We build palletizing cells for makers of mineral wool. We need a fork gripper, carried by a four-axis robot, that lifts insulation packs off a roller table and sets them on a stack.

1. Packs measure 1000 x 600 x 450 mm, lie with the long side across the fork, weigh up to 50 kg and dent easily. Hold them while the arm accelerates at 3 m/s² level and 2 m/s² upwards.
2. The cell handles 600 packs an hour, round the clock. The structure must last 5 million packs, about a year, between crack inspections.
3. The table's rollers are 50 mm in diameter at 180 mm pitch, with 80 mm free below their tops.
4. Packs stand against their neighbours on the stack. Each must be fully off the gripper before the arm leaves.
5. The robot's flange is ISO 9409-1-125-6-M10. The arm brings air at 6 bar in an 8 mm tube, and 24 V DC and signals in one 12-core cable with an M12 A-coded plug. The gripper may draw 17 W.
6. The gripper's mass is to be 56 kg without the pack.
7. Size: 1000 mm wide, 850 mm from flange face to underside, 1400 mm long at rest and 1900 mm while it places a pack.
8. If current fails or the cell's stop circuit opens, the pack stays held and nothing moves on. The robot must know whether a pack is held or missing.
9. The air carries mineral fibres. Our fitters service the gripper on site with hand tools, and wearing parts must come from catalogues.
10. We need 20 a year, at no more than 9,000 euros each for parts and labour.

Our works has machining, sheet metal, welding, moulding and assembly departments. Suppliers cast, forge, extrude, heat treat, plate, paint and make electronics.

The designer's answer:

Distances ahead are counted from the front face of the heel, the crossbar that carries the tines. Heights are counted from its underside.

**Carrying a pack that must not be squeezed**

A pack weighs 490 N, or 590 N with the lift. Side jaws at a friction of 0.4 would need 590 / (2 x 0.4) = 740 N each. That dents wool, and the jaws would stand between neighbouring packs. A fork carries from below, so a press on top only has to stop sliding. With 320 N on the press, the contact forces add up to 490 + 2 x 320 = 1130 N. The 150 N that 3 m/s² asks for then needs a friction of only 0.13.

**A C that stays narrower than the pack**

Five tines, a heel, two columns and two beams form a fixed C. A carriage under the beams takes along the press and two pusher wings. The beams stand 230 mm apart, which leaves 190 mm between them for the pusher cylinder and the arm's lines. Under a single middle beam the 38 mm cylinder would add its own height, half of the 78 mm to spare.

The wings' face starts at 123 mm and the tines end at 762 mm, so a 650 mm stroke carries the face 11 mm past the tips. Tines 10 mm longer would leave 1 mm, which the wings could lose by bending.

With the lift, pack and press bend each column with 295 N x 490 mm + 160 N x 435 mm = 214 N·m. The 60 x 30 x 2.5 tube has a modulus of about 6,000 mm³, which gives 36 MPa away from the welds.

**Tines that pass the rollers**

The rollers leave gaps of 130 mm. Tines 96 mm wide keep 17 mm on each side. Each is a 1.5 mm deck on two 2.5 mm upright ribs. With the lift, a rib carries 59 N of pack at 460 mm and 32 N of press at 405 mm, or 40 N·m. Its 44.5 mm depth at the heel gives 825 mm³ and 49 MPa. A solid 12 mm bar would weigh about 7 kg a tine instead of 2 kg and bend more than twice as far.

The tips sink by an estimated 4.5 mm under pack and press. Their underside lies 7 mm above the heel's. The same sections in aluminium would sink three times as far and hang lower than the heel, toward the layer below, so the frame is steel.

Each rib's tail passes through both walls of the heel. An M5 screw presses it onto the floors of its slots before welding, which sets all the decks level.

**Pushing 650 mm without a longer tool**

Both motions run to an end or to a force, so air cylinders do the work of electric axes for less money. A 32 mm bore gives 804 mm² x 0.6 MPa = 483 N, and we count on 338 N. With the press lifted, a pack at a friction of 0.4 needs 196 N.

The barrel travels with the carriage, and its rod is anchored at the rear. A barrel fixed to the frame and starting at the heel would put its rod end at 766 mm, far ahead of the carriage's front plate at 545 mm. Over 800 mm the 12 mm rod buckles at about 3.1 kN.

The wings push at 325 mm and the cylinder at 686 mm: 338 N x 361 mm = 122 N·m. The size 15 blocks lie 278 mm apart and take about 220 N each from this, against 11.4 kN. At 600 mm/s some 27 kg brings about 5 J to each shock absorber, and the thrust adds 483 N x 11 mm = 5.3 J. Each absorbs 19.6 J.

**Pressing down with a cylinder that lies level**

A standing cylinder of 300 mm stroke is 748 mm long when open. Above the tines, at 52 mm, it would reach 800 mm, through the space of the pusher cylinder and lines, and would have to travel there. So the press cylinder lies level, and an AT5 belt, 16 mm wide, turns its thrust downwards. Tensioned to 400 N, the belt sees at most 400 + 483 = 883 N at full air pressure, against 1100 N. The belt runs beside the rod's axis, so the clamp that joins them slides on its own 12 mm shaft and spares the rod.

The press meets the pack 321 mm ahead of the belt. That makes 103 N·m on blocks 77 mm apart, or 1,330 N on each pair. Plain bushes at a friction of 0.15 would resist with 400 N and jam. Profile rails do not.

The grid is 15 mm tube on two 20 x 20 x 3 arms. Their gussets stand on top, away from the pack. Gussets 3 mm thick and 35 mm high, on a 7 mm slider plate, would leave the arms' roots at an estimated 80 MPa, too much for their welds. At 5 mm and 48 mm they raise the roots' section modulus from about 2,000 to 4,500 mm³, and a 10 mm plate has (10 / 7)² = 2.04 times the modulus of a 7 mm one. That leaves 80 / 2.04 = 39 MPa.

**Keeping hold without current**

Each cylinder has a spring-centred 5/3 valve and a twin pilot-operated check. Without current all four lines shut. A regulator sets the press between 2 and 4 bar, or 160 to 320 N. A reed switch at the pack's height, together with a pressure switch on the rod side, means "held". The pressure switch alone means that no pack is there.

**Lines across a moving carriage**

The arm's tube and cable plug into a bracket between the beams. An energy chain takes them to the carriage, its lower run lying in a tray. Valves sit on one drilled manifold. Coils and switches plug into an IP65 box, whose board distributes the lines and fuses the switches' supply but holds no controller, since the robot controls everything.

**Shapes for twenty a year**

Tooling for castings or mouldings would not pay back. The structure is sawn box tube and laser-cut sheet, some of it folded, welded in jigs and powder coated. Tubes that welding closes are vented through drilled holes. Tubes and highly loaded sheet are S355, most plates S235. Welding distorts, so rail seats, block pads and the adapter's seats are milled afterwards. The adapter plate, the belt's clamps and the front idler's fork are milled aluminium, and axles are turned stainless steel.

The adapter plate is reckoned with the pusher fully out and the pack's middle still at the tips, which is more than ever comes together, as the pusher is only 339 mm out by then: 490 N x 482 mm + 265 N x 650 mm = 408 N·m. With the weight, that pulls at each front seat with about 1,500 N, 65 mm from the nearest flange screw. A strip 120 mm wide and 10 mm thick has 2,000 mm³, which gives 49 MPa. Even doubled at a hole, that swings by about ±50 MPa, and the alloy bears about ±95.

Cylinders, rails, guide shaft, belt, idlers, bearings, valves and their gaskets, fittings, switches, shock absorbers and the press's pin are bought.

**Building and servicing**

The frame is welded and coated, then gets its rails and blocks. The carriage is fitted out on the bench, lifted under its blocks and screwed from below. Press, wings and lines follow. The adapter plate goes on the robot first; two dowels place the frame under it and eight M6 screws hold it. Jack screws tension the belt, and the chain's links open to change cables.

**Check against the brief**

1. Pack: 50 kg is carried, and the required friction of 0.13 is low; grip on real film is to be tested, as is whether the press dents a pack at 320 N. Set to 160 N, it needs a friction of 150 / 810 = 0.19. Decks carry spread loads, not point loads.
2. Rate: to be tested. Pushing takes 1.1 s and clamping an estimated 1.3 s of the 6 s. Life: missed as yet, and to be tested once mended. Fillet welds like those at the press arms' roots bear about 50 MPa over 5 million loads. Roots at 80 MPa would need 80 / 50 = 1.6 times their section modulus; as both figures are rough, they have twice, for an estimated 39 MPa. That leaves the ribs' welds at the heel most at risk: at 49 MPa they have no margin, and must be worked out.
3. Table: met, with 17 mm beside each tine and the decks 52 mm above the heel's underside, where 80 mm are free.
4. Placing: to be tested. Unloaded, the face passes the tips by 11 mm, and any bending of the wings takes from that, so it must be worked out at 338 N before release. The pack slides down 52 mm over the tines' ramps.
5. Flange, air and plug: met, with six M10 screws on a 125 mm circle, an 8 mm union and a 12-pin M12 inlet. Power: met. Four coils take 12 of the 17 W, leaving 5 W for the switches, or 40 mA for each of the five, and a 24 V input draws under 15 mA.
6. Mass: missed. The pieces add up to an estimated 63 kg, so the robot's load chart must be checked. A steel adapter plate would add another 2 kg. Can the buyer's robot carry the 7 kg too many, and what the ribs' welds under 2 may add?
7. Size: met, at 880 mm wide, 772 mm high, 1253 mm long at rest and 1657 mm with the pusher out, against 1000, 850, 1400 and 1900 mm.
8. Power failure and signals: hold and signals are met by the circuit. How long the trapped air keeps its force, and how far a moving carriage runs on against it, are to be tested. When the cylinders are vented for lock-out, a raised press sinks, so a 10 mm ball lock pin holds it. The pin goes through the slider plate into the far post, at the top and before the venting, and comes out only once the cylinder lifts again, so the press stays up even with the belt off. Should the cylinder push down on it at full air pressure, 550 N x 29 mm = 16 N·m bend it with 160 MPa, which it bears. Otherwise it waits across the same post.
9. Fibres and service: blocks have scrapers, and the bearings are ordered sealed on both sides; life in fibres is to be tested. Hand tools suffice if idlers and the rod's clamp are changed complete with their pressed-in bearings and bushes. Catalogue wearing parts: met. We could make the guide shaft, the plain idler and the valve gaskets, but they wear too, so they are a catalogue shaft and roller and the valve maker's own gaskets.
10. Price: not costed, so parts and labour must be added up against the 9,000 euros before release. Air cylinders, welded tube and sheet, and catalogue parts serve it.

**Changes still to be drawn**

The model that follows doesn't have what the ribs' welds under 2 may need. That holds up its release, as do the wings' bending under 4, the buyer's answer on 6 and the costing under 10.

design.py (build123d, millimetres) builds the pieces and their assembly, and ends with product, the parts list, where each made piece names the folder of its shop programs. Its other words: bodies: what moves as one, the first standing still; joins: how the copies of a body hold; joints: a tree, each at 0 in the pose drawn; stops: copies that meet at the end of a range; couples: gears, screws, belts and cables; followers: pushed along until they touch; cables: drawn only; order: each copy with the way it comes from, and how far; show: about six seconds of the product at work; stands: false if it is held, hung or bolted down; mounted: what a wall, door or bench holds; hosted: borne by the machine named in part_of; part_of: the larger machine; in_place: wound, tied or threaded where it sits; carries: the load of its use; yearly: how many are made in a year; spec: the ratings, loads, sizes and flows of such a product; drives: what moves each axis; tools: tool points with their payload. Part 1 of 4:

FILE: design.py
"""Pneumatic palletizing fork gripper for insulation packs of 1000 x 600 x 450 mm and 50 kg.

A fixed C-frame carries five tines. A carriage runs under its beams and pushes the pack off with two
grid wings. On the carriage a level cylinder works the press frame through a toothed belt.
"""

import math

from build123d import *


# Places are given as (ahead of the heel's face, to the side of the middle, above the heel's underside).
AHEAD, SIDE, UP = Vector(0, -1, 0), Vector(1, 0, 0), Vector(0, 0, 1)
BOTH = (-1, 1)
ON, UNDER = (Align.CENTER, Align.CENTER, Align.MIN), (Align.CENTER, Align.CENTER, Align.MAX)

# Stock
SKIN, SHEET, PLATE, THICK = 2, 3, 5, 8
WALL, COLUMN_WALL, HEAD_WALL, POST_WALL, ARM_WALL, CROSS_WALL = 1.5, 2.5, 3, 2, 3, 3
HEEL_WALL, HEEL_END_WALL, RISER_WALL = 2, 2.5, 2
BEND_R, LEAD_IN = 3, 0.5
VENT, DRAIN = 4, 6  # let air and water out of closed tubes
CLEAR = {3: 3.4, 4: 4.5, 5: 5.5, 6: 6.6, 10: 11}
CORE = {3: 2.5, 4: 3.3, 5: 4.2, 6: 5, 10: 8.8}
CAP_HEAD = {3: (5.5, 2.5), 4: (7, 3), 5: (8.5, 4), 6: (10, 5), 10: (16, 8)}  # ISO 4762: head, key
BUTTON_HEAD = {5: (9.5, 2.75, 3), 6: (10.5, 3.3, 4)}  # ISO 7380: head, height, key
SUNK_HEAD, SUNK_H = 6.72, 1.86  # ISO 10642, M3
NUT = {4: (7, 3.2), 10: (16, 5), 14: (19, 6), 24: (32, 8)}  # across flats, height
TAPPED, DRILLED = 12, 16  # blind M5 holes
PITCH, FINE, PORT_PITCH = {3: 0.5, 4: 0.7, 5: 0.8, 6: 1}, 1.25, 0.907
RIVET_HOLE, RIVET_HEAD, RIVET_L, RIVET_THREAD, WIDE_HOLE = 9, 1.5, 14, 6.5, 7.5  # blind rivet nut M6, and the hole in what lies on its head

# Axes
PUSH_STROKE, PRESS_STROKE, PACK_DEEP, PACK_H, PACK_GIVE = 650, 300, 600, 450, 4

# Heel and tines
HEEL, HEEL_L = 60, 856
TINES, RIB_PITCH = 5, 90
RIB_SIDES = [(k - TINES + 0.5) * RIB_PITCH for k in range(2 * TINES)]
TINE_SIDES = [(k - (TINES - 1) / 2) * 2 * RIB_PITCH for k in range(TINES)]
TINE_TOP, DECK_T, DECK_W, DECK_FROM, DECK_TO = 52, 1.5, 96, 100, 723
RAMP_L, RAMP_ANGLE = 55, 50
RIB_T, RIB_LOW, RIB_TAPER_FROM, RIB_RAMP = 2.5, 4, 120, 40  # the taper under the deck
SLOT_LOW, SLOT_H, SLOT_PLAY, SLOT_RELIEF, TAIL_OUT = 6, 45, 0.8, 2.5, 4  # the ribs' tails go through the heel and are welded to both its walls
LOCK_BACK, LOCK_L = 20, 10  # each screw on the heel presses a tail onto the floors of its slots, which sets the tines level
WELD_NUT_FLATS, WELD_NUT_H, WELD_NUT_HOLE, WELD_NUT_PILOT = 10, 4, 7, 0.7  # DIN 929 M5, under the heel's top wall

# Frame
COLUMN_W, COLUMN_SIDE = 30, 160  # the columns run down through the heel, whose three lengths butt on their sides
KNEE_H, KNEE_SQUARE, KNEE_TIP = 80, 45, 16  # spreads the head tube's torque down the column's inner wall
BEAM_W, BEAM_H, BEAM_SIDE, BEAM_LOW, BEAM_FROM, BEAM_TO = 40, 60, 115, 670, -50, 1145
BEAM_TOP, BEAM_MID = BEAM_LOW + BEAM_H, BEAM_LOW + BEAM_H / 2
HEAD_Z = BEAM_LOW - COLUMN_W / 2
GUSSET_L, GUSSET_FOOT, GUSSET_H, GUSSET_OFF = 85, 42, 26, (BEAM_W - PLATE) / 2  # in line with the beam's side walls
TOE_FROM, TOE_H, TOE_R, TOE_TIP = 52, 6, 12, 2.5  # the gusset runs out in a slim toe, past the start of the rail's seat
TIE_W, TIE_H, TIE_L = 60, 20, 2 * BEAM_SIDE - BEAM_W
ANCHOR_AT, ANCHOR_W, ANCHOR_H = -12, 80, 34
STOP_W, STOP_H, STOP_LOW = 32, 40, 662
END_W, END_H = 38, 58
NOSE_AT, NOSE_W, NOSE_LOW, NOSE_LIP = BEAM_TO + PLATE, 276, 663, 32
NOSE_TOP = BEAM_TOP + RIVET_HEAD + SHEET
NOTCH_W, NOTCH_TOP = 68, 718
NOSE_SCREW_SIDE, NOSE_SCREW_Z, NOSE_LIP_SCREW = 125, (683, 717), 1130
LABEL_AT, LABEL_L, LABEL_H, LABEL_T = 82, 104, 52, 0.5

# Wrist adapter, ISO 9409-1-125-6-M10
FLANGE_AT, ADAPTER_L, ADAPTER_W, ADAPTER_T, ADAPTER_TOP = 280, 225, 210, 10, 772
FLANGE_PCD, DOWEL_D, SPIGOT_D, SPIGOT_H = 125, 10, 80, 6
SPIGOT_SEAT, SPIGOT_SHANK, SPIGOT_BORE, SPIGOT_TIGHT, SPIGOT_PLAY = 60, 9, 50, 0.05, 0.03
LOCK_WASHER = 2.5
RISER_L, RISER_W, RISER_CAP, RISER_SCREW = 60, 30, 6, 18
PIN_D, PIN_L, PIN_HOLE, PIN_SLOT = 6, 16, 6.03, 1  # two dowels place the frame under the plate, in a hole and a slot
RISER_OFF, RISER_SIDE = (ADAPTER_L - RISER_L) / 2, (ADAPTER_W - RISER_W) / 2
ADAPTER_LOW = ADAPTER_TOP - ADAPTER_T
RISER_H = ADAPTER_LOW - RISER_CAP - BEAM_TOP
AIR_SIDE, TRUNK_SIDE, INLET_AT = -74, -50, 145  # the arm's lines plug in between the beams
LINE_SIDE = (AIR_SIDE + TRUNK_SIDE) / 2
INLET_W, INLET_ROOT, INLET_H, ARM_PLUG_L = 60, 46, 30, 42
UNION_THREAD, M12_THREAD, M8_THREAD, M12_SPIGOT = 14, 16, 10, 9

# Profile rails, size 15 with flanged blocks
RAIL_W, RAIL_H, RAIL_WAIST, RAIL_PITCH, RAIL_HEAD, RAIL_SINK = 15, 15, 11, 60, 7.5, 5.3
BLOCK_H, BLOCK_GAP, BLOCK_W, BLOCK_BODY, BLOCK_FLANGE, BLOCK_L, BLOCK_STEEL = 24, 4.3, 47, 32, 8.9, 61.4, 39.4
BLOCK_HOLES = [(a * 15, b * 19) for a in BOTH for b in BOTH]
PUSH_RAIL_L, PUSH_RAIL_AT, PUSH_BLOCKS = 1080, 605, (132, 410)
PUSH_RAIL_HOLES = [(k - 8.5) * RAIL_PITCH for k in range(18)]
PRESS_RAIL_L, PRESS_RAIL_Z, PRESS_RAIL_SIDE, PRESS_BLOCKS = 450, 347, 100, (461, 538)
PRESS_RAIL_HOLES = [(k - 3.5) * RAIL_PITCH for k in range(8)]
SEAT_W, SEAT_STOCK, SEAT_T = 18, 6, 4  # each rail lies on a welded bar, which is then milled down beside a datum edge and tapped
SEAT_OFF, PUSH_RAIL_Z = (SEAT_W - RAIL_W) / 2, BEAM_LOW - SEAT_T

# Carriage
PAD_L, PAD_W, PAD_T, PAD_GROOVE = 46, 54, 5, BLOCK_W + 0.5  # the groove is milled after welding and guides the carriage onto its block
CAR_TOP, CAR_H, CAR_TUBE_W = PUSH_RAIL_Z - BLOCK_H - PAD_T, 60, 20
CAR_LOW, CAR_SIDE = CAR_TOP - CAR_H, BEAM_SIDE + CAR_TUBE_W / 2
POST_BACK, POST_D, POST_W, POST_LOW = 32, 50, 40, 118
POST_FACE, POST_SIDE, POST_AT = POST_BACK + POST_D, CAR_SIDE - POST_W / 2, POST_BACK + POST_D / 2
SIDE_TUBE_AT, TUBE_PLATE_H = POST_FACE + THICK, CAR_H + 3  # a plate on each side tube's end takes its moment into both side walls of the post
REAR_AT, MIDDLE_AT, FRONT_AT = POST_BACK - PLATE, 148, 540
FRONT_W, SHOULDER_W, SHOULDER_TOP, SADDLE_W, SADDLE_TOP = 270, 144, 658, 48, 680
PANEL_W, PANEL_LOW, PANEL_CUT_W, PANEL_CUT_H, PANEL_CUT_Z = 190, 490, 44, 36, 524  # carries the valves
WINDOW_SIDE, WINDOW_Z, WINDOW_W, WINDOW_H = 64, 587, 34, 56
MIDDLE_W, CROSS, CROSS_TOP = 174, 20, CAR_TOP - 2  # the cross tube takes the pusher's thrust to the side tubes
DOUBLER_AT, DOUBLER_L, DOUBLER_H = 151, 40, 50  # stiffens the side tube's wall at each end of the cross tube
WAY_SIDE, WAY_Z, WAY_D, WAY_BORE = 70, 600, 24, 21  # tubes and leads pass the cross plates here
BELT_WAY_W, BELT_WAY_H = 24, 10
NUT_ROOM = 13  # the press rod's nut runs under the middle plate at the end of its stroke
FOOT_TOP, COVER_AT, COVER_W, COVER_LOW, COVER_R, COVER_SCREW_SIDE, COVER_SCREW_Z = 168, 89, 152, 120, 15, 55, 138
FOOT_BACK_W, SPACER_D, SPACER_L = 210, 12, COVER_AT - POST_BACK

# Shock absorbers M14 x 1.5: each takes the carriage's 4.9 J and the cylinder's thrust, 10 J in all, and is set 1 mm short of its own end
DAMPER_D, DAMPER_L, DAMPER_STROKE, DAMPER_USED, DAMPER_OUT = 14, 67, 12, 11, 30
PLUNGER_D, PLUNGER_CAP_D, PLUNGER_CAP_L = 5, 12, 13.5
BACK_DAMPER, FRONT_DAMPER = (-28, HEAD_Z), (73, 672)
DAMPER_REACH = DAMPER_OUT + DAMPER_STROKE - DAMPER_USED + PLUNGER_CAP_L
STOP_BAR, STOP_BAR_L, STOP_AT = 15, MIDDLE_AT - DAMPER_REACH, MIDDLE_AT + THICK + DAMPER_REACH + PUSH_STROKE

# Round air cylinders, bore 32
BORE, BARREL, CAP_D, CAP_L, PISTON_L = 32, 33.6, 38, 18, 30
NOSE_D, NOSE_L, ROD_D, ROD_OUT, ROD_THREAD, ROD_THREAD_L, TAIL_L = 24, 22, 12, 28, 10, 22, 32
PORT_D, PORT_CORE, PORT_AT, PORT_SEAT = 9.73, 8.8, 10, 17  # G1/8
PUSH_Z, PUSH_AT = 686, MIDDLE_AT + THICK  # between the beams
PRESS_SIDE, PRESS_Z, PRESS_AT = 38, 572, FRONT_AT + PLATE
PUSH_PORTS, PRESS_PORTS = (0, 90), (155, 180)  # nose and tail, turned down from the far side
PUSH_TAIL, PRESS_TAIL = PUSH_AT + PUSH_STROKE + PISTON_L + 2 * CAP_L, PRESS_AT + PRESS_STROKE + PISTON_L + 2 * CAP_L
STEADY_R, STEADY_KNEE, STEADY_EYE = 28, 654, CAP_D + 0.4
COUPLING_D, COUPLING_L, COUPLING_STUD, COUPLING_DEEP, COUPLING_GRIP = 24, 36, 20, 12, 11  # one on each rod, so that neither takes side load
EXTENSION_AT, EXTENSION_L, EXTENSION_D, EXTENSION_STUD, EXTENSION_DEEP, EXTENSION_FLATS = 40, 80, 16, 22, 20, 14
EXTENSION_DRILLED, EXTENSION_FLAT_AT, EXTENSION_FLAT_L, RELIEF_D, RELIEF_L = 25, 20, 16, 8.2, 3
REED_L, REED_W, REED_H, REED_ROOM, BAND_OFF = 24, 8, 6, 1.5, 6
SWITCH_OFF = CAP_L + PISTON_L / 2  # a reed switch so far from the barrel's end lies over the piston's magnet at the end of the stroke
PACK_REED_TURN = 60  # the press's second switch closes at the pack's height

# Belt AT5 and its idlers
BELT_PITCH, BELT_W, BELT_TEETH, BELT_BACK, BELT_LAND = 5, 16, 435, 0.9, 0.6  # tensioned to 400 N, so that the idle run keeps 145 N at the rated force
TOOTH_H, TOOTH_TIP, TOOTH_ROOT = 1.2, 2.5, 3.6
IDLER_TEETH, IDLER_W, IDLER_RIM, IDLER_FLANGE, PLAIN_D, PLAIN_FLANGE = 30, 21, 2, 51, 50, 55
BEARING_BORE, BEARING_D, BEARING_W, BEARING_SEAT, BEARING_SHOULDER = 10, 26, 8, 25.985, 22  # 6000, pressed in
IDLER_R, PLAIN_R = IDLER_TEETH * BELT_PITCH / (2 * math.pi), PLAIN_D / 2 + BELT_BACK
CORNER, FOOT_Z = (60, 620), 146
PLAIN = (CORNER[0] + IDLER_R + PLAIN_R, CORNER[1] - IDLER_R - PLAIN_R)
BELT_UPRIGHT = CORNER[1] + PLAIN[1] - 2 * FOOT_Z + math.pi * (2.5 * IDLER_R + PLAIN_R / 2)
FRONT_IDLER = (BELT_TEETH * BELT_PITCH - BELT_UPRIGHT + CORNER[0] + PLAIN[0]) / 2
BELT_RUNS = [(FRONT_IDLER - CORNER[0], 0), (math.pi * IDLER_R, -IDLER_R), (FRONT_IDLER - PLAIN[0], 0), (math.pi * PLAIN_R / 2, PLAIN_R),
             (PLAIN[1] - FOOT_Z, 0), (math.pi * IDLER_R, -IDLER_R), (CORNER[1] - FOOT_Z, 0), (math.pi * IDLER_R / 2, -IDLER_R)]  # length, radius
BELT_STARTS = [sum(length for length, _ in BELT_RUNS[:k]) for k in range(len(BELT_RUNS))]
AXLE_L, JACK_AXLE_L, JACK_SIDE, JACK_FLAT, JACK_FLAT_L, CLIP_GROOVE, CLIP_W = 36, 54, 22, 1, 10, 9.6, 1.1  # circlips DIN 471
AXLE_D, AXLE_HOLE, RING_D, RING_BORE = 9.99, 10.2, 14, 10.2
CHEEK_T, CHEEK_R, CHEEK_SIDE, CHEEK_FOOT, CHEEK_SCREW, CHEEK_HALF, CHEEK_SCREW_Z = 4, 4, 12.5, 30, 20, 20, 10
FORK_W, FORK_H, FORK_BASE, FORK_L, FORK_PRONG, FORK_SLOT, FORK_SLOT_AT, FORK_SCREW, FORK_R = 54, 24, 35, 78, 4, 10.1, 58, 14, 3.5
FORK_THROAT, JACK_L = 5, 50
CLAMP_L, CLAMP_PLATE_L, CLAMP_W, CLAMP_T, CLAMP_TEETH, GROOVE_W, GROOVE_H = 40, 44, 36, 8, 10, 3.7, 1.3
CLAMP_HOLES = [(a * 12.5, b * 13) for a in BOTH for b in BOTH]
END_PLATE_L, END_TEETH, END_HOLES = 72, 14, [(a * 20, b * 13) for a in BOTH for b in BOTH]  # seven teeth hold each end of the belt
ROD_CLAMP_AT, ROD_CLAMP_L, ROD_CLAMP_LOW, ROD_CLAMP_END, ROD_CLAMP_R, CLAMP_SINK, CLAMP_BORE = 495, 70, 10, 14, 7, 7, 7.5
ROD_SEAT = PRESS_AT - ROD_OUT - ROD_THREAD_L + COUPLING_GRIP - COUPLING_L - ROD_CLAMP_AT
ROD_CLAMP_TOP = CORNER[1] - IDLER_R - BELT_BACK - PRESS_Z
ROD_CLAMP_S = BELT_STARTS[2] + FRONT_IDLER - ROD_CLAMP_AT  # the belt's two ends meet here
SLIDER_CLAMP_Z = PLAIN[1] - (ROD_CLAMP_S + 98 * BELT_PITCH - BELT_STARTS[4])
SHAFT_D, SHAFT_GROUND, SHAFT_L, BUSH_D, BUSH_L, SHAFT_HOLE = 12, 11.99, 392, 14, 15, 12.2  # takes the belt's offset pull

# Press
BAR = 15
PRESS_RAIL_AT = POST_FACE + SEAT_T
SLIDER_AT, SLIDER_T, SLIDER_LEG, SLIDER_LOW, SLIDER_TOP, BRIDGE_H = PRESS_RAIL_AT + BLOCK_H, 10, 54, 438, 566, 40
SLIDER_FACE, SLIDER_BLOCK_T = SLIDER_AT + SLIDER_T, SLIDER_AT - CORNER[0] - IDLER_R - BELT_BACK
SLIDER_BORE, SLIDER_SINK, SLIDER_CLAMP_SINK = 10.5, 5, 7  # no screw head stands out toward the pack
SLIDER_EAR_IN, SLIDER_EAR_SIDE, SLIDER_EAR_TOP = 88, 102, 615  # backs the arm's gusset, inside the carriage
HOLD_D, HOLD_HOLE, HOLD_GRIP, HOLD_SIDE, HOLD_PLAY, HOLD_REST = 10, 10.3, POST_W, 115, 3, 325  # the pin that keeps the press up waits across the far post
HOLD_Z = sum(PRESS_BLOCKS) / 2  # it passes between the blocks
GRID_LOW, GRID_FROM, GRID_L, GRID_W, GRID_INNER = 528, 160, 490, 830, 227
GRID_TOP, PACK_STROKE = GRID_LOW + BAR, GRID_LOW - TINE_TOP - PACK_H + PACK_GIVE
ARM, ARM_TO, OUTRIGGERS = 20, 500, (374, 481)
ARM_GUSSET_L, ARM_GUSSET_H, ARM_GUSSET_SIDE = 170, 48, 95.5  # on top of the arm, clear of the pack
ARM_TIES = (OUTRIGGERS[0], 430)  # the front one lies behind the rod's coupling

# Grid wings; their face is the foremost thing that the pack can meet
WING_PROUD, WING_IN, WING_W, WING_LOW, WING_H = 3, 130, 310, 120, 410
WING_AT, WING_MID, WING_MULLION = SLIDER_FACE + WING_PROUD - BAR, WING_LOW + WING_H / 2, WING_IN + WING_W / 2
BRACKET_OFF, BRACKET_D, BRACKET_H, BRACKET_SCREW_H, BRACKET_PITCH = 114, WING_AT - POST_BACK, 34, 22, 14
BRACKET_SCREWS = [WING_AT - POST_AT + k * BRACKET_PITCH for k in (-1, 0, 1)]
BRACKET_T, BRACKET_R, BRACKET_SIDE = 4, 4, CAR_SIDE + RIVET_HEAD

# Valves and junction box
MANIFOLD_W, MANIFOLD_H, MANIFOLD_T, MANIFOLD_Z, MANIFOLD_SCREW = 84, 70, 20, 520, 35
STATION, EXHAUST, GALLERY_L, PASSAGE, VALVE_SCREW, GASKET_T = 15, 16, 56, 6, 25, 1
VALVE_L, VALVE_W, VALVE_H, COIL_L, OUTLET = 60, 18, 27, 40, 9.5
GASKET_SQUEEZE = 0.15
CHECK_T, SENSING_PORT, REGULATOR_TURN = 16, 13, 45
VALVE_AT = REAR_AT - MANIFOLD_T - GASKET_T + GASKET_SQUEEZE
OUTLET_AT, PUSH_VALVE_Z, PRESS_VALVE_Z = VALVE_AT - VALVE_H - CHECK_T, MANIFOLD_Z - STATION, MANIFOLD_Z + STATION
TUBE_D, TRUNK_D, COIL_LEAD, LEAD = 8, 7, 4, 3
ELBOW_H, LONG_ELBOW_H, ELBOW_REACH, STRAIGHT_H, INSERT = 15, 32, 23.5, 24, 15
BOX_W, BOX_H, BOX_D, BOX_WALL, LID_D, BOX_Z = 180, 110, 45, 3, 10, 355
BOX_SCREWS, SEAL_T = [(a * 62, b * 33) for a in BOTH for b in BOTH], 1
LID_SCREWS = [(a * 82, b * 47) for a in BOTH for b in BOTH]
LUG_IN, LUG_W, LUG_H, LUG_NOTCH = 54, 48, 84, 48
BOARD_W, BOARD_H, BOARD_T, BOARD_DOWN, BOARD_LIFT, BOARD_HOLE = 156, 56, 1.6, 10, 8, 3.2
BOARD_SCREWS = [(a * 72, y) for a in BOTH for y in (-23, 0)]
HEADER_Y, HEADER_SIDES, TRUNK_HEADER = 21, [-38 + 12 * k for k in range(9)], -60
SOCKETS = [(13, -36), (-7, -36), (-7, -14), (-7, 6), (-7, 26), (13, 46), (-7, 46), (13, 66), (-7, 66)]  # four coils, five switches
TRUNK_INLET, SOCKET_OUT, PLUG_L, ANGLE_PLUG_H, ANGLE_PLUG_L = (3, -62), 5, 30, 22, 30
LINE_CLAMP_L, LINE_CLAMP_H = 42, 14
LINE_Z = BEAM_TOP - TIE_H - RIVET_HEAD - LINE_CLAMP_H / 2
DROP_AT, DROP_TOP = 70, (55, 830)
STRAP_W, STRAP_T, CAR_STRAPS, BARREL_STRAPS = 4.8, 1.2, (305, 524), (590, 650)
TUBE_TIE_AT, TUBE_TIE_SIDE, TUBE_PITCH = 564, -85, TUBE_D + 0.2
LEAD_STRAPS = (330, 620)
POST_STRAP, POST_LANES = 98, [(-CAR_SIDE - 4.2, CAR_LOW + 4), (-CAR_SIDE - 4.2, CAR_LOW - 4.4)]
OUTER_TUBE, INNER_TUBE = (-CAR_SIDE - 3.5, CAR_LOW - 4.2), (-CAR_SIDE + 4.7, CAR_LOW - 4.2)
PACK_LEAD, TAIL_LEAD, PUSH_LINE, PRESS_LINE = (-PACK_REED_TURN, LEAD), (0, LEAD), (40, TUBE_D), (180, TUBE_D)  # on the press barrel: angle, diameter

# Energy chain, 10 x 20 inside, with links that open; its lower run lies in a tray on the carriage
CHAIN_W, CHAIN_H, CHAIN_INSIDE, CHAIN_FLOOR, CHAIN_R, CHAIN_PITCH, CHAIN_LINKS, CHAIN_SIDE = 27, 15, 20, 2.5, 63, 20, 31, -52
CHAIN_END_L, CHAIN_SCREW, CHAIN_END_AT = 30, 8, 105
CHAIN_TOP = BEAM_TOP - TIE_H - CHAIN_H / 2
CHAIN_LOW = CHAIN_TOP - 2 * CHAIN_R
TRAY_FROM, TRAY_W, TRAY_H, TRAY_WINDOW = 88, 34, 16, 38  # the trunk's connectors pass the window over the tray in the middle plate
TRAY_LOW = CHAIN_LOW - CHAIN_H / 2 - WALL


def at(ahead, side, z):
    return AHEAD * ahead + SIDE * side + UP * z


def put(ahead, side, z, x=AHEAD, up=UP):
    """The place of a piece whose own x and z point along x and up."""
    return Plane(at(ahead, side, z), x_dir=x, z_dir=up).location


def profile(*corners):
    """A flat outline, anticlockwise through (x, y) or (x, y, corner radius)."""
    with BuildSketch() as flat:
        Polygon(*[corner[:2] for corner in corners], align=None)
        for x, y, *radius in corners:
            if radius:
                fillet(flat.vertices().sort_by_distance((x, y, 0))[0], radius[0])
    return flat.sketch


def mirrored(*half):
    """An outline from its right half, listed from the bottom up."""
    return profile(*half, *[(-x, *rest) for x, *rest in reversed(half)])


def wrap(circles, grow=0):
    """The outline of a band drawn round circles (x, y, r), listed anticlockwise."""
    rounds = [(Vector(x, y), r + grow) for x, y, r in circles]
    pairs = list(zip(rounds, rounds[1:] + rounds[:1]))
    normals = [math.atan2((b - a).Y, (b - a).X) - math.acos((p - q) / (b - a).length) for (a, p), (b, q) in pairs]
    way = lambda angle: Vector(math.cos(angle), math.sin(angle))
    with BuildSketch() as flat:
        with BuildLine():
            for ((a, p), (b, q)), before, after in zip(pairs, normals[-1:] + normals, normals):
                ThreePointArc(a + way(before) * p, a + way(before + (after - before) % math.tau / 2) * p, a + way(after) * p)
                Line(a + way(after) * p, b + way(after) * q)
        make_face()
    return flat.sketch


def angle_section(foot, height, t, r):
    """A bent angle in the x-z plane: its foot lies along +x on z = 0, its upright leg on x = 0."""
    return Plane.XZ * profile((0, 0, r + t), (foot, 0), (foot, t), (t, t, r), (t, height), (0, height))


def tube(w, h, wall, length, start=0, end=0):
    """A box tube along z, its length measured on the centre line; start and end are mitres across w."""
    with BuildPart() as piece:
        with BuildSketch(Plane.XY.offset(-w)):
            RectangleRounded(w, h, 2 * wall)
            RectangleRounded(w - 2 * wall, h - 2 * wall, wall, mode=Mode.SUBTRACT)
        extrude(amount=length + 2 * w)
        for z, mitre, keep in ((0, start, Keep.TOP), (length, end, Keep.BOTTOM)):
            split(bisect_by=Plane((0, 0, z), z_dir=(-math.tan(math.radians(mitre)), 0, 1)), keep=keep)
    return piece.part


def wall_holes(holes):
    """Drills for a list of (point, way in, diameter, depth)."""
    with BuildPart() as drills:
        for point, way, d, depth in holes:
            with Locations(Plane(point, z_dir=way)):
                Cylinder(d / 2, depth, align=ON)
    return drills.part


def blind_thread(d, tapped, drilled):
    """The room of a tapped hole that runs down from z = 0, with its core hole and drill point."""
    core = CORE[d] / 2
    with BuildPart() as room:
        with BuildSketch(Plane.XZ):
            Polygon((0, 0), (0, -drilled - core * math.tan(math.radians(20))), (core, -drilled), (core, -tapped), (d / 2, -tapped), (d / 2, 0), align=None)
        revolve(axis=Axis.Z)
    return room.part


# ---------------------------------------------------------------- heel and tines

HEEL_MIDDLE_L, HEEL_END_FROM = 2 * COLUMN_SIDE - COLUMN_W, COLUMN_SIDE + COLUMN_W / 2
HEEL_END_L = HEEL_L / 2 - HEEL_END_FROM
HEEL_SPANS = {"near": (-HEEL_L / 2, HEEL_END_L, HEEL_END_WALL), "middle": (-HEEL_MIDDLE_L / 2, HEEL_MIDDLE_L, HEEL_WALL),
              "far": (HEEL_END_FROM, HEEL_END_L, HEEL_END_WALL)}  # from this side, so long, with this wall
RIB_WALLS = [(side, wall) for start, length, wall in HEEL_SPANS.values() for side in RIB_SIDES if start < side < start + length]
SLOT_MID, SLOT_W = SLOT_LOW + (SLOT_H - HEEL) / 2, RIB_T + SLOT_PLAY


def heel_features(start, length, wall):
    """The places of the slots in one length of the heel, and its holes for the weld nuts and the drain."""
    ribs = [side - start for side in RIB_SIDES if start < side < start + length]
    nuts = [((LOCK_BACK - HEEL / 2, HEEL / 2, z), (0, -1, 0), WELD_NUT_HOLE, 2 * wall) for z in ribs]
    return ribs, nuts + [((0, -HEEL / 2, length / 2), (0, 1, 0), VENT, 2 * wall)]


def heel_tube(start, length, wall):
    ribs, holes = heel_features(start, length, wall)
    with BuildPart() as heel:
        add(tube(HEEL, HEEL, wall, length))
        with BuildSketch(Plane.ZY):
            with Locations(*[(z, SLOT_MID) for z in ribs]):
                Rectangle(SLOT_W, SLOT_H)
                with GridLocations(1, SLOT_H - SLOT_RELIEF, 1, 2):
                    SlotCenterToCenter(SLOT_W, SLOT_RELIEF)  # keeps the slot's ends flat
        extrude(amount=HEEL, both=True, mode=Mode.SUBTRACT)
        add(wall_holes(holes), mode=Mode.SUBTRACT)
    return heel.part


def make_heel():
    return heel_tube(*HEEL_SPANS["middle"])


def make_near_heel_end():
    return heel_tube(*HEEL_SPANS["near"])


def make_far_heel_end():
    return heel_tube(*HEEL_SPANS["far"])


def make_heel_cap():
    with BuildPart() as cap:
        with BuildSketch():
            RectangleRounded(HEEL, HEEL, 2 * HEEL_END_WALL)
        extrude(amount=SKIN)
    return cap.part


def ramp_point(radius, along):
    """A point of the tine's ramp: so far from the centre of its bend, and so far down the slope."""
    a = math.radians(RAMP_ANGLE)
    return DECK_TO + radius * math.sin(a) + along * math.cos(a), TINE_TOP - DECK_T - BEND_R + radius * math.cos(a) - along * math.sin(a)


def make_tine_rib():
    """Its tail, nearly as deep as the rib, lies on the floors of the heel's two slots."""
    top, back = TINE_TOP - DECK_T, -HEEL - TAIL_OUT
    knee = DECK_TO + BEND_R * math.tan(math.radians(RAMP_ANGLE / 2))
    with BuildPart() as rib:
        with BuildSketch():
            add(profile((back, SLOT_LOW, 2), (0, SLOT_LOW), (0, RIB_LOW), (RIB_TAPER_FROM, RIB_LOW), (*ramp_point(BEND_R, RIB_RAMP), 2), (knee, top, BEND_R), (back, top, 2)))
        extrude(amount=RIB_T)
    return rib.part


def make_tine_deck():
    low, half = TINE_TOP - DECK_T, math.tan(math.radians(RAMP_ANGLE / 2))
    section = profile((DECK_FROM, low), (DECK_TO + BEND_R * half, low, BEND_R), ramp_point(BEND_R, RAMP_L), ramp_point(BEND_R + DECK_T, RAMP_L),
                      (DECK_TO + (BEND_R + DECK_T) * half, TINE_TOP, BEND_R + DECK_T), (DECK_FROM, TINE_TOP))
    with BuildPart() as deck:
        with BuildSketch(Plane.XZ):
            with Locations((-DECK_FROM, -low)):
                add(section)
        extrude(amount=DECK_W / 2, both=True)
    return deck.part


# ---------------------------------------------------------------- frame

COLUMN = (COLUMN_W, HEEL, COLUMN_WALL, BEAM_LOW - 2 * SHEET)
COLUMN_HOLES = [((COLUMN_W / 2, 0, HEEL / 2 - SHEET), (-1, 0, 0), VENT, 2 * COLUMN_WALL)]
HEAD_L = HEEL_MIDDLE_L - 2 * THICK  # it butts on the knee plates, which keep its section square beside the beams
HEAD_TUBE = (COLUMN_W, HEEL, HEAD_WALL, HEAD_L)
HEAD_HOLES = [((-COLUMN_W / 2, 0, HEAD_L / 2), (1, 0, 0), VENT, 2 * HEAD_WALL)]
BEAM = (BEAM_W, BEAM_H, WALL, BEAM_TO - BEAM_FROM)
BEAM_HOLES = [((0, -BEAM_H / 2, PUSH_RAIL_AT - BEAM_FROM + x), (0, 1, 0), CLEAR[5], 2 * WALL) for x in PUSH_RAIL_HOLES]  # room for the tips of the rail's screws
BEAM_HOLES += [((0, BEAM_H / 2, NOSE_LIP_SCREW - BEAM_FROM), (0, -1, 0), RIVET_HOLE, 2 * WALL)]
BEAM_TIE = (TIE_W, TIE_H, WALL, TIE_L)
BEAM_TIE_HOLES = [((0, -TIE_H / 2, TIE_L / 2 + LINE_SIDE), (0, 1, 0), RIVET_HOLE, 2 * WALL)]
BEAM_TIE_TAPS = [((s * CHAIN_SCREW, -TIE_H / 2, TIE_L / 2 + CHAIN_SIDE), (0, 1, 0), 3, 2 * WALL) for s in BOTH]
RISER = (RISER_L, RISER_W, RISER_WALL, RISER_H)


def make_column():
    with BuildPart() as column:
        add(tube(*COLUMN))
        add(wall_holes(COLUMN_HOLES), mode=Mode.SUBTRACT)
    return column.part


def make_column_cap():
    with BuildPart() as cap:
        with BuildSketch():
            RectangleRounded(HEEL, COLUMN_W, 2 * COLUMN_WALL)
        extrude(amount=SHEET)
    return cap.part


def make_knee_plate():
    with BuildPart() as knee:
        with BuildSketch():
            add(mirrored((KNEE_TIP / 2, -KNEE_H, 6), (HEEL / 2, -KNEE_SQUARE, 10), (HEEL / 2, 0, 2)))
        extrude(amount=THICK)
    return knee.part


def make_head_tube():
    with BuildPart() as head:
        add(tube(*HEAD_TUBE))
        add(wall_holes(HEAD_HOLES), mode=Mode.SUBTRACT)
    return head.part


def make_beam():
    with BuildPart() as beam:
        add(tube(*BEAM))
        add(wall_holes(BEAM_HOLES), mode=Mode.SUBTRACT)
    return beam.part


def make_beam_tie():
    with BuildPart() as tie:
        add(tube(*BEAM_TIE))
        add(wall_holes(BEAM_TIE_HOLES + BEAM_TIE_TAPS), mode=Mode.SUBTRACT)
    return tie.part


def make_beam_gusset():
    with BuildPart() as gusset:
        with BuildSketch():
            add(profile((0, -GUSSET_H), (GUSSET_FOOT, -GUSSET_H, 3), (TOE_FROM, -TOE_H, TOE_R), (GUSSET_L, -TOE_TIP), (GUSSET_L, 0), (4, 0), (0, -4)))
        extrude(amount=PLATE)
    return gusset.part


def make_beam_back():
    """Spreads the load of the beam's rear end over the head tube."""
    with BuildPart() as back:
        with BuildSketch():
            add(mirrored((BEAM_W / 2, 0), (BEAM_W / 2, BEAM_H, 2 * WALL)))
        extrude(amount=SHEET)
    return back.part


BEAM_END_TAPS = [(NOSE_SCREW_SIDE - BEAM_SIDE, z - BEAM_MID, 5) for z in NOSE_SCREW_Z]


def make_beam_end():
    with BuildPart() as end:
        with BuildSketch():
            RectangleRounded(END_W, END_H, 2)
        extrude(amount=PLATE)
        for x, y, d in BEAM_END_TAPS:
            with Locations((x, y, PLATE)):
                Hole(d / 2)
    return end.part


def make_anchor_plate():
    with BuildPart() as anchor:
        with BuildSketch():
            add(mirrored((ANCHOR_W / 2, 0), (ANCHOR_W / 4, ANCHOR_H, 8)))
            with Locations((0, PUSH_Z - BEAM_LOW)):
                Circle(CLEAR[10] / 2, mode=Mode.SUBTRACT)
        extrude(amount=PLATE)
    return anchor.part


def make_stop_lug():
    with BuildPart() as lug:
        with BuildSketch():
            add(profile((0, 0), (0, STOP_H), (-STOP_W, STOP_H / 2, 6), (-STOP_W, 0, 6)))
        extrude(amount=PLATE)
    return lug.part


def make_stop_bar():
    with BuildPart() as bar:
        Box(STOP_BAR, STOP_BAR, STOP_BAR_L, align=ON)
    return bar.part


def make_riser():
    return tube(*RISER)


RISER_CAP_TAPS = [(s * RISER_SCREW, 0, 6) for s in BOTH]


def make_riser_cap():
    """All four are faced, tapped and reamed in one holding, after welding."""
    with BuildPart() as cap:
        with BuildSketch():
            RectangleRounded(RISER_L, RISER_W, 2 * RISER_WALL)
        extrude(amount=RISER_CAP)
        for x, y, d in RISER_CAP_TAPS:
            with Locations((x, y, RISER_CAP)):
                Hole(d / 2)
        with Locations((0, 0, RISER_CAP)):
            CounterSinkHole(PIN_D / 2, PIN_D / 2 + LEAD_IN, counter_sink_angle=90)
    return cap.part


ADAPTER_SCREWS = [(a * RISER_OFF + b * RISER_SCREW, s * RISER_SIDE) for a in BOTH for b in BOTH for s in BOTH]
ADAPTER_PINS = [(a * RISER_OFF, RISER_SIDE) for a in BOTH]
FLANGE_SCREWS = [(FLANGE_PCD / 2 * math.cos(math.radians(a)), FLANGE_PCD / 2 * math.sin(math.radians(a))) for a in range(30, 360, 60)]


def make_adapter_plate():
    with BuildPart() as adapter:
        with BuildSketch():
            RectangleRounded(ADAPTER_L, ADAPTER_W, 2 * RISER_WALL)
        extrude(amount=ADAPTER_T)
        with BuildSketch():
            with Locations(ADAPTER_PINS[0]):
                Circle(PIN_HOLE / 2)
            with Locations(ADAPTER_PINS[1]):
                SlotCenterToCenter(PIN_SLOT, PIN_HOLE)
        extrude(amount=ADAPTER_T, mode=Mode.SUBTRACT)
        chamfer(adapter.faces().sort_by(Axis.Z)[0].inner_wires().edges(), LEAD_IN)
        with Locations((0, 0, ADAPTER_T)):
            CounterSinkHole(SPIGOT_SEAT / 2, SPIGOT_SEAT / 2 + LEAD_IN, counter_sink_angle=90)
            with Locations((FLANGE_PCD / 2, 0)):
                CounterSinkHole(DOWEL_D / 2, DOWEL_D / 2 + LEAD_IN, counter_sink_angle=90)
            with Locations(*FLANGE_SCREWS):
                Hole(CLEAR[10] / 2)
            with Locations(*ADAPTER_SCREWS):
                Hole(CLEAR[6] / 2)
    return adapter.part


def make_flange_spigot():
    """Centres the tool in the robot flange's 80 H7 recess."""
    with BuildPart() as spigot:
        Cylinder((SPIGOT_D - SPIGOT_PLAY) / 2, SPIGOT_H, align=ON)
        Cylinder((SPIGOT_SEAT + SPIGOT_TIGHT) / 2, SPIGOT_SHANK, align=UNDER)
        chamfer(spigot.edges().group_by(Axis.Z)[0] + spigot.edges().group_by(Axis.Z)[-1], 2 * LEAD_IN)
        Hole(SPIGOT_BORE / 2)
    return spigot.part


def make_nose_plate():
    """Its face lies on z = 0, x runs down from the top, and the lip stands up."""
    height = NOSE_TOP - NOSE_LOW
    with BuildPart() as nose:
        extrude(angle_section(height, NOSE_LIP + SHEET, SHEET, BEND_R), amount=NOSE_W / 2, both=True)
        with BuildSketch():
            with Locations((height, 0)):
                RectangleRounded(2 * (NOTCH_TOP - NOSE_LOW), NOTCH_W, 3)  # the pusher cylinder passes here
            with Locations(*[(NOSE_TOP - z, s * NOSE_SCREW_SIDE) for z in NOSE_SCREW_Z for s in BOTH]):
                Circle(CLEAR[5] / 2)
        extrude(amount=SHEET, mode=Mode.SUBTRACT)
        with BuildSketch(Plane.YZ):
            with Locations(*[(s * BEAM_SIDE, NOSE_AT + SHEET - NOSE_LIP_SCREW) for s in BOTH]):
                Circle(WIDE_HOLE / 2)
        extrude(amount=SHEET, mode=Mode.SUBTRACT)
    return nose.part


def seat_taps(length, holes):
    return [((-SEAT_OFF, SEAT_T - SEAT_STOCK / 2, length / 2 + z), (0, -1, 0), 4, SEAT_T) for z in holes]


def rail_seat(length, holes):
    """A bar along z; its rail lies on the step toward +y, against the datum edge."""
    with BuildPart() as seat:
        Box(SEAT_W, SEAT_STOCK, length, align=ON)
        with Locations((-SEAT_OFF, SEAT_T, 0)):
            Box(RAIL_W, SEAT_STOCK, length, align=ON, mode=Mode.SUBTRACT)
        add(wall_holes(seat_taps(length, holes)), mode=Mode.SUBTRACT)
    return seat.part


def make_pusher_rail_seat():
    return rail_seat(PUSH_RAIL_L, PUSH_RAIL_HOLES)


def make_press_rail_seat():
    return rail_seat(PRESS_RAIL_L, PRESS_RAIL_HOLES)


def make_rating_plate():
    with BuildPart() as label:
        with BuildSketch():
            RectangleRounded(LABEL_L, LABEL_H, 2)
        extrude(amount=LABEL_T)
    return label.part


def make_inlet_bracket():
    """A tab on the near beam's inner wall, which lies on x = 0."""
    with BuildPart() as bracket:
        with BuildSketch():
            add(profile((0, -INLET_ROOT / 2), (INLET_W, -INLET_H / 2, 8), (INLET_W, INLET_H / 2, 8), (0, INLET_ROOT / 2)))
            for side, d in ((AIR_SIDE, UNION_THREAD), (TRUNK_SIDE, M12_THREAD)):
                with Locations((side + BEAM_SIDE - BEAM_W / 2, 0)):
                    Circle(d / 2 + 0.2, mode=Mode.SUBTRACT)
        extrude(amount=SHEET)
    return bracket.part


def make_rod_extension():
    """Stud down, socket up, both M10 x 1.25."""
    with BuildPart() as extension:
        Cylinder(EXTENSION_D / 2, EXTENSION_L, align=ON)
        chamfer(extension.edges().filter_by(GeomType.CIRCLE), LEAD_IN)
        Cylinder(RELIEF_D / 2, RELIEF_L, align=UNDER)
        with Locations((0, 0, -RELIEF_L)):
            Cylinder(ROD_THREAD / 2, EXTENSION_STUD - RELIEF_L, align=UNDER)
        chamfer(extension.edges().group_by(Axis.Z)[0], 2 * LEAD_IN)
        with Locations(*[(s * EXTENSION_FLATS, 0, EXTENSION_FLAT_AT) for s in BOTH]):
            Box(EXTENSION_FLATS, EXTENSION_D, EXTENSION_FLAT_L, mode=Mode.SUBTRACT)
        with Locations((0, 0, EXTENSION_L)):
            add(blind_thread(10, EXTENSION_DEEP, EXTENSION_DRILLED), mode=Mode.SUBTRACT)
    return extension.part


# ---------------------------------------------------------------- carriage

POST = (POST_D, POST_W, POST_WALL, CAR_TOP - SKIN - POST_LOW)
SIDE_TUBE = (CAR_TUBE_W, CAR_H, WALL, FRONT_AT - SIDE_TUBE_AT)
SIDE_TUBE_HOLES = [((0, -CAR_H / 2, CAR_H), (0, 1, 0), VENT, 2 * WALL)]
CROSS_L = 2 * (CAR_SIDE - CAR_TUBE_W - SHEET)
CROSS_TUBE = (CROSS, CROSS, CROSS_WALL, CROSS_L)
CROSS_HOLES = [((0, -CROSS / 2, CROSS_L / 2), (0, 1, 0), VENT, 2 * CROSS_WALL)]
BRACKET_Z = [WING_MID + s * (BRACKET_OFF - BRACKET_SCREW_H) for s in BOTH]


def post_holes(side):
    rail = [((POST_D / 2, side * (PRESS_RAIL_SIDE - POST_SIDE), PRESS_RAIL_Z + z - POST_LOW), (-1, 0, 0), CLEAR[5], 2 * POST_WALL) for z in PRESS_RAIL_HOLES]
    wing = [((WING_AT - back - POST_AT, side * POST_W / 2, z - POST_LOW), (0, -side, 0), RIVET_HOLE, 2 * POST_WALL) for back in BRACKET_SCREWS for z in BRACKET_Z]
    return rail + wing


HOLD_HOLES = [((POST_D / 2, HOLD_SIDE - POST_SIDE, HOLD_Z - POST_LOW), (-1, 0, 0), HOLD_HOLE, 2 * POST_WALL),
              ((0, POST_W / 2, HOLD_REST - POST_LOW), (0, -1, 0), HOLD_HOLE, 2 * POST_W)]


def make_far_post():
    with BuildPart() as post:
        add(tube(*POST))
        add(wall_holes(post_holes(1) + HOLD_HOLES), mode=Mode.SUBTRACT)
    return post.part


def make_near_post():
    with BuildPart() as post:
        add(tube(*POST))
        add(wall_holes(post_holes(-1)), mode=Mode.SUBTRACT)
    return post.part


def make_post_cap():
    with BuildPart() as cap:
        with BuildSketch():
            RectangleRounded(POST_D, POST_W, 2 * POST_WALL)
        extrude(amount=SKIN)
    return cap.part


def make_side_tube():
    with BuildPart() as side:
        add(tube(*SIDE_TUBE))
        add(wall_holes(SIDE_TUBE_HOLES), mode=Mode.SUBTRACT)
    return side.part


def make_side_tube_plate():
    with BuildPart() as plate:
        with BuildSketch():
            RectangleRounded(POST_W, TUBE_PLATE_H, 2, align=(Align.CENTER, Align.MAX))
        extrude(amount=THICK)
    return plate.part


def make_cross_tube():
    with BuildPart() as cross:
        add(tube(*CROSS_TUBE))
        add(wall_holes(CROSS_HOLES), mode=Mode.SUBTRACT)
    return cross.part


def make_doubler():
    with BuildPart() as doubler:
        with BuildSketch():
            RectangleRounded(DOUBLER_L, DOUBLER_H, 3, align=(Align.MIN, Align.MAX))
        extrude(amount=SHEET)
    return doubler.part


def make_block_pad():
    with BuildPart() as pad:
        with BuildSketch():
            RectangleRounded(PAD_L, PAD_W, 3)
            with Locations(*BLOCK_HOLES):
                Circle(CLEAR[5] / 2, mode=Mode.SUBTRACT)
        extrude(amount=THICK)
        with Locations((0, 0, PAD_T)):
            Box(PAD_L, PAD_GROOVE, THICK, align=ON, mode=Mode.SUBTRACT)
    return pad.part


# The cross plates are drawn as seen from the front, with the height counted from the carriage's underside.
CHEEK_SCREWS = [(s * (CHEEK_SIDE + CHEEK_SCREW), CORNER[1] + z * CHEEK_SCREW_Z) for s in BOTH for z in BOTH]
REAR_TAPS = [(s * MANIFOLD_SCREW, MANIFOLD_Z - CAR_LOW, 5) for s in BOTH]
BELT_WAYS = [(0, CORNER[1] + s * IDLER_R - CAR_LOW) for s in BOTH]


def make_rear_plate():
    with BuildPart() as plate:
        with BuildSketch():
            add(mirrored((PANEL_W / 2, PANEL_LOW - CAR_LOW, 8), (PANEL_W / 2, 0, 4), (CAR_SIDE, 0, 2), (CAR_SIDE, CORNER[1] + CHEEK_HALF - CAR_LOW, 2)))
            with Locations(*[(x, z - CAR_LOW) for x, z in CHEEK_SCREWS]):
                Circle(CLEAR[5] / 2, mode=Mode.SUBTRACT)
            with Locations(*[(s * WINDOW_SIDE, WINDOW_Z - CAR_LOW) for s in BOTH]):
                RectangleRounded(WINDOW_W, WINDOW_H, 8, mode=Mode.SUBTRACT)
            with Locations((0, PRESS_Z - CAR_LOW)):
                Circle(WAY_D / 2, mode=Mode.SUBTRACT)  # lets a driver reach the guide shaft's screw
            with Locations((0, PANEL_CUT_Z - CAR_LOW)):
                RectangleRounded(PANEL_CUT_W, PANEL_CUT_H, 8, mode=Mode.SUBTRACT)
        extrude(amount=PLATE)
        for x, y, d in REAR_TAPS:
            with Locations((x, y, PLATE)):
                Hole(d / 2)
    return plate.part


def make_middle_plate():
    """Carries the pusher cylinder, both shock absorbers and the guide shaft."""
    half, shaft, crown = MIDDLE_W / 2, PRESS_Z - CAR_LOW, PUSH_Z + 21 - CAR_LOW
    far_low, near_low, ear, shoulder = WAY_Z - 20 - CAR_LOW, TRAY_LOW - CAR_LOW, FRONT_DAMPER[1] + 14 - CAR_LOW, BACK_DAMPER[1] + 14 - CAR_LOW
    with BuildPart() as plate:
        with BuildSketch():
            add(profile((12, shaft - 12, 8), (PRESS_SIDE - 10, shaft + NUT_ROOM, 8), (PRESS_SIDE + 8, shaft + NUT_ROOM, 8), (PRESS_SIDE + 14, far_low, 6),
                        (half, far_low, 6), (half, ear, 10), (58, ear, 10), (48, shoulder, 8), (24, shoulder, 6), (21, crown, 18),
                        (-21, crown, 18), (-24, shoulder, 6), (-42, shoulder, 8), (-half, CROSS_TOP - CAR_LOW, 3), (-half, far_low + 20, 10), (9 - half, near_low, 3),
                        (-18, near_low, 4), (-12, shaft - 12, 8)))
            with Locations((CHAIN_SIDE, near_low)):
                RectangleRounded(TRAY_W, 2 * TRAY_WINDOW, 6, mode=Mode.SUBTRACT)
            with Locations((0, PUSH_Z - CAR_LOW)):
                Circle(NOSE_D / 2 + 0.15, mode=Mode.SUBTRACT)
            with Locations(*[(side, z - CAR_LOW) for side, z in (BACK_DAMPER, FRONT_DAMPER)]):
                Circle(DAMPER_D / 2 + 0.25, mode=Mode.SUBTRACT)
            with Locations((0, shaft)):
                Circle(CLEAR[5] / 2, mode=Mode.SUBTRACT)
            with Locations(*BELT_WAYS):
                RectangleRounded(BELT_WAY_W, BELT_WAY_H, 3, mode=Mode.SUBTRACT)
            with Locations((WAY_SIDE, WAY_Z - CAR_LOW)):
                Circle(WAY_D / 2, mode=Mode.SUBTRACT)
        extrude(amount=THICK)
    return plate.part


def make_front_plate():
    shaft, shoulder, tray = PRESS_Z - CAR_LOW, SHOULDER_TOP - CAR_LOW, TRAY_LOW - SHEET - CAR_LOW
    with BuildPart() as plate:
        with BuildSketch():
            add(mirrored((FRONT_W / 2, 0, 3), (FRONT_W / 2, CAR_H, 3), (SHOULDER_W / 2 + 6, CAR_H, 3), (SHOULDER_W / 2, shoulder, 5), (SADDLE_W / 2, shoulder, 3), (SADDLE_W / 2, SADDLE_TOP - CAR_LOW, 2)))
            add(profile((-12, shaft - 22, 10), (PRESS_SIDE + 22, shaft - 22, 16), (PRESS_SIDE + 26, 0), (CHAIN_SIDE - 25, 0), (CHAIN_SIDE - 20, tray, 3), (-16, tray, 3)))
            with Locations((0, PUSH_Z - CAR_LOW)):
                Circle(BARREL / 2 + 0.2, mode=Mode.SUBTRACT)  # saddle of the pusher cylinder
            with Locations((PRESS_SIDE, shaft)):
                Circle(NOSE_D / 2 + 0.15, mode=Mode.SUBTRACT)
            with Locations((0, shaft)):
                Circle(SHAFT_HOLE / 2, mode=Mode.SUBTRACT)
            with Locations(*BELT_WAYS):
                RectangleRounded(BELT_WAY_W, BELT_WAY_H, 3, mode=Mode.SUBTRACT)
            with Locations(*[(s * FORK_SCREW, CORNER[1] - CAR_LOW) for s in BOTH]):
                Circle(CLEAR[5] / 2, mode=Mode.SUBTRACT)
            with Locations((WAY_SIDE, WAY_Z - CAR_LOW)):
                Circle(WAY_D / 2, mode=Mode.SUBTRACT)
        extrude(amount=PLATE)
    return plate.part


TRAY_L = FRONT_AT - TRAY_FROM
TRAY_TAPS = [((0, CHAIN_END_AT + s * CHAIN_SCREW - TRAY_FROM, WALL), (0, 0, -1), 3, WALL) for s in BOTH]

def make_chain_tray():
    """A folded channel along y."""
    half = TRAY_W / 2
    with BuildPart() as tray:
        with BuildSketch(Plane.XZ):
            add(mirrored((half, 0, 2 * WALL), (half, TRAY_H), (half - WALL, TRAY_H), (half - WALL, WALL, WALL)))
        extrude(amount=-TRAY_L)
        add(wall_holes(TRAY_TAPS), mode=Mode.SUBTRACT)
    return tray.part


def make_foot_floor():
    with BuildPart() as floor:
        with BuildSketch():
            with Locations((-SHEET / 2, 0)):
                RectangleRounded(POST_D + SHEET, 2 * CAR_SIDE, 2 * POST_WALL)
            with Locations(*[(CORNER[0] - POST_AT, s * JACK_SIDE) for s in BOTH]):
                Circle(CLEAR[4] / 2, mode=Mode.SUBTRACT)
            with Locations(*[(0, s * PRESS_RAIL_SIDE) for s in BOTH]):
                Circle(DRAIN / 2, mode=Mode.SUBTRACT)
        extrude(amount=PLATE)
    return floor.part


def make_foot_back():
    with BuildPart() as back:
        with BuildSketch():
            add(mirrored((FOOT_BACK_W / 2, 0), (FOOT_BACK_W / 2, FOOT_TOP - POST_LOW, 5)))
            with Locations(*[(s * COVER_SCREW_SIDE, COVER_SCREW_Z - POST_LOW) for s in BOTH]):
                Circle(CLEAR[5] / 2, mode=Mode.SUBTRACT)
        extrude(amount=SHEET)
    return back.part


def make_foot_cover():
    with BuildPart() as cover:
        with BuildSketch():
            add(mirrored((COVER_W / 2, 0, 2), (COVER_W / 2, FOOT_TOP - COVER_LOW, COVER_R)))
            with Locations(*[(s * COVER_SCREW_SIDE, COVER_SCREW_Z - COVER_LOW) for s in BOTH]):
                Circle(CLEAR[5] / 2, mode=Mode.SUBTRACT)
        extrude(amount=SHEET)
    return cover.part


def make_foot_spacer():
    with BuildPart() as spacer:
        Cylinder(SPACER_D / 2, SPACER_L, align=ON)
        chamfer(spacer.edges().filter_by(GeomType.CIRCLE), LEAD_IN)
        with Locations(Location((0, 0, SPACER_L)), Location((0, 0, 0), (180, 0, 0))):
            add(blind_thread(5, TAPPED, DRILLED), mode=Mode.SUBTRACT)
    return spacer.part


LUG_TAPS = [(x - LUG_IN, y, 4) for x, y in BOX_SCREWS if x > 0]


def make_box_lug():
    with BuildPart() as lug:
        with BuildSketch():
            RectangleRounded(LUG_W, LUG_H, 4, align=(Align.MIN, Align.CENTER))
            RectangleRounded(2 * (POST_SIDE - POST_W / 2 - LUG_IN), LUG_NOTCH, 6, mode=Mode.SUBTRACT)
        extrude(amount=PLATE)
        for x, y, d in LUG_TAPS:
            with Locations((x, y, PLATE)):
                Hole(d / 2)
    return lug.part


def make_cylinder_steady():
    """Hangs on the pusher cylinder's tail and holds the press cylinder's barrel in a grommet; the origin lies on the latter."""
    top, knee, r = PUSH_Z - PRESS_Z, STEADY_KNEE - PRESS_Z, STEADY_R
    with BuildPart() as steady:
        with BuildSketch():
            add(profile((r, -r, r - 2), (r, 35, 20), (2, knee, 6), (r - PRESS_SIDE, knee + 8, 6), (r - PRESS_SIDE, top + 20, 18),
                        (-r - PRESS_SIDE, top + 20, 18), (-r - PRESS_SIDE, knee, 20), (-r + 2, 26, 20), (-r + 2, -r, r - 3)))
            add(profile((-15, 37, 5), (12, 37, 5), (-14, knee + 4, 4), (-49, knee + 4, 4)), mode=Mode.SUBTRACT)
            Circle(STEADY_EYE / 2, mode=Mode.SUBTRACT)
            RectangleRounded(BARREL / 2 + REED_H + REED_ROOM, REED_W + 2 * REED_ROOM, 2, align=(Align.MIN, Align.CENTER), mode=Mode.SUBTRACT)  # for the reed switch
            with Locations((-PRESS_SIDE, top)):
                Circle(NOSE_D / 2 + 0.15, mode=Mode.SUBTRACT)
        extrude(amount=PLATE)
    return steady.part


# ---------------------------------------------------------------- belt drive

CHEEK_AXLES = [(CORNER[0] - POST_BACK, 0), (PLAIN[0] - POST_BACK, PLAIN[1] - CORNER[1])]
CHEEK_TAPS = [((0, s * CHEEK_SCREW_Z, CHEEK_SCREW), (1, 0, 0), 5, CHEEK_T) for s in BOTH]


def cheek_outline():
    (x, y), start = CHEEK_AXLES[1], CHEEK_T + CHEEK_R
    return profile((start, -CHEEK_HALF), (start + 12, -CHEEK_HALF, 6), (x - 8, y - 15, 12), (x + 15, y - 15, 12), (x + 15, y + 8, 12), (CHEEK_AXLES[0][0] + 10, CHEEK_HALF, 12), (start, CHEEK_HALF))


def make_near_cheek():
    with BuildPart() as cheek:
        extrude(angle_section(CHEEK_T + CHEEK_R + 1, CHEEK_FOOT, CHEEK_T, CHEEK_R), amount=CHEEK_HALF, both=True)
        extrude(cheek_outline(), amount=CHEEK_T)
        with Locations(*[(x, y, CHEEK_T) for x, y in CHEEK_AXLES]):
            Hole(AXLE_HOLE / 2)
        add(wall_holes(CHEEK_TAPS), mode=Mode.SUBTRACT)
    return cheek.part


def make_far_cheek():
    with BuildPart() as cheek:
        add(mirror(make_near_cheek(), Plane.XZ, mode=Mode.PRIVATE))
    return cheek.part


def fork_outline():
    outer = CHEEK_SIDE + FORK_PRONG
    half = [(0, FORK_W / 2), (FORK_BASE, FORK_W / 2), (FORK_BASE, outer, FORK_R), (FORK_L, outer), (FORK_L, CHEEK_SIDE), (FORK_BASE - FORK_THROAT, CHEEK_SIDE, FORK_R)]
    return profile(*[(x, -y, *rest) for x, y, *rest in half], *reversed(half))


def make_idler_fork():
    """Its back lies on x = 0; the front idler's axle slides in the slots of its prongs."""
    with BuildPart() as fork:
        extrude(fork_outline(), amount=FORK_H / 2, both=True)
        with BuildSketch(Plane.XZ):
            with Locations((FORK_L, 0)):
                SlotCenterToCenter(2 * (FORK_L - FORK_SLOT_AT), FORK_SLOT)
        extrude(amount=FORK_W, both=True, mode=Mode.SUBTRACT)
        with Locations(*[Plane((0, s * FORK_SCREW, 0), z_dir=(-1, 0, 0)) for s in BOTH]):
            add(blind_thread(5, TAPPED, DRILLED), mode=Mode.SUBTRACT)
    return fork.part


def axle(length):
    with BuildPart() as pin:
        Cylinder(AXLE_D / 2, length)
        chamfer(pin.edges().filter_by(GeomType.CIRCLE), LEAD_IN)
        with Locations(*[(0, 0, s * (IDLER_W + CLIP_W) / 2) for s in BOTH]):
            Cylinder(BEARING_BORE / 2, CLIP_W, mode=Mode.SUBTRACT)
            Cylinder(CLIP_GROOVE / 2, CLIP_W)
    return pin.part


def make_corner_axle():
    return axle(AXLE_L)


def make_jack_axle():
    with BuildPart() as pin:
        add(axle(JACK_AXLE_L))
        with Locations(*[(BEARING_BORE / 2, 0, s * (JACK_AXLE_L - JACK_FLAT_L) / 2) for s in BOTH]):
            Box(2 * JACK_FLAT, BEARING_BORE, JACK_FLAT_L, mode=Mode.SUBTRACT)
        with Locations(*[Plane.YZ * Pos(0, s * JACK_SIDE) for s in BOTH]):
            Cylinder(4 / 2, 2 * BEARING_BORE, mode=Mode.SUBTRACT)
    return pin.part


def make_bearing_spacer():
    with BuildPart() as ring:
        Cylinder(RING_D / 2, IDLER_W - 2 * BEARING_W)
        Hole(RING_BORE / 2)
    return ring.part
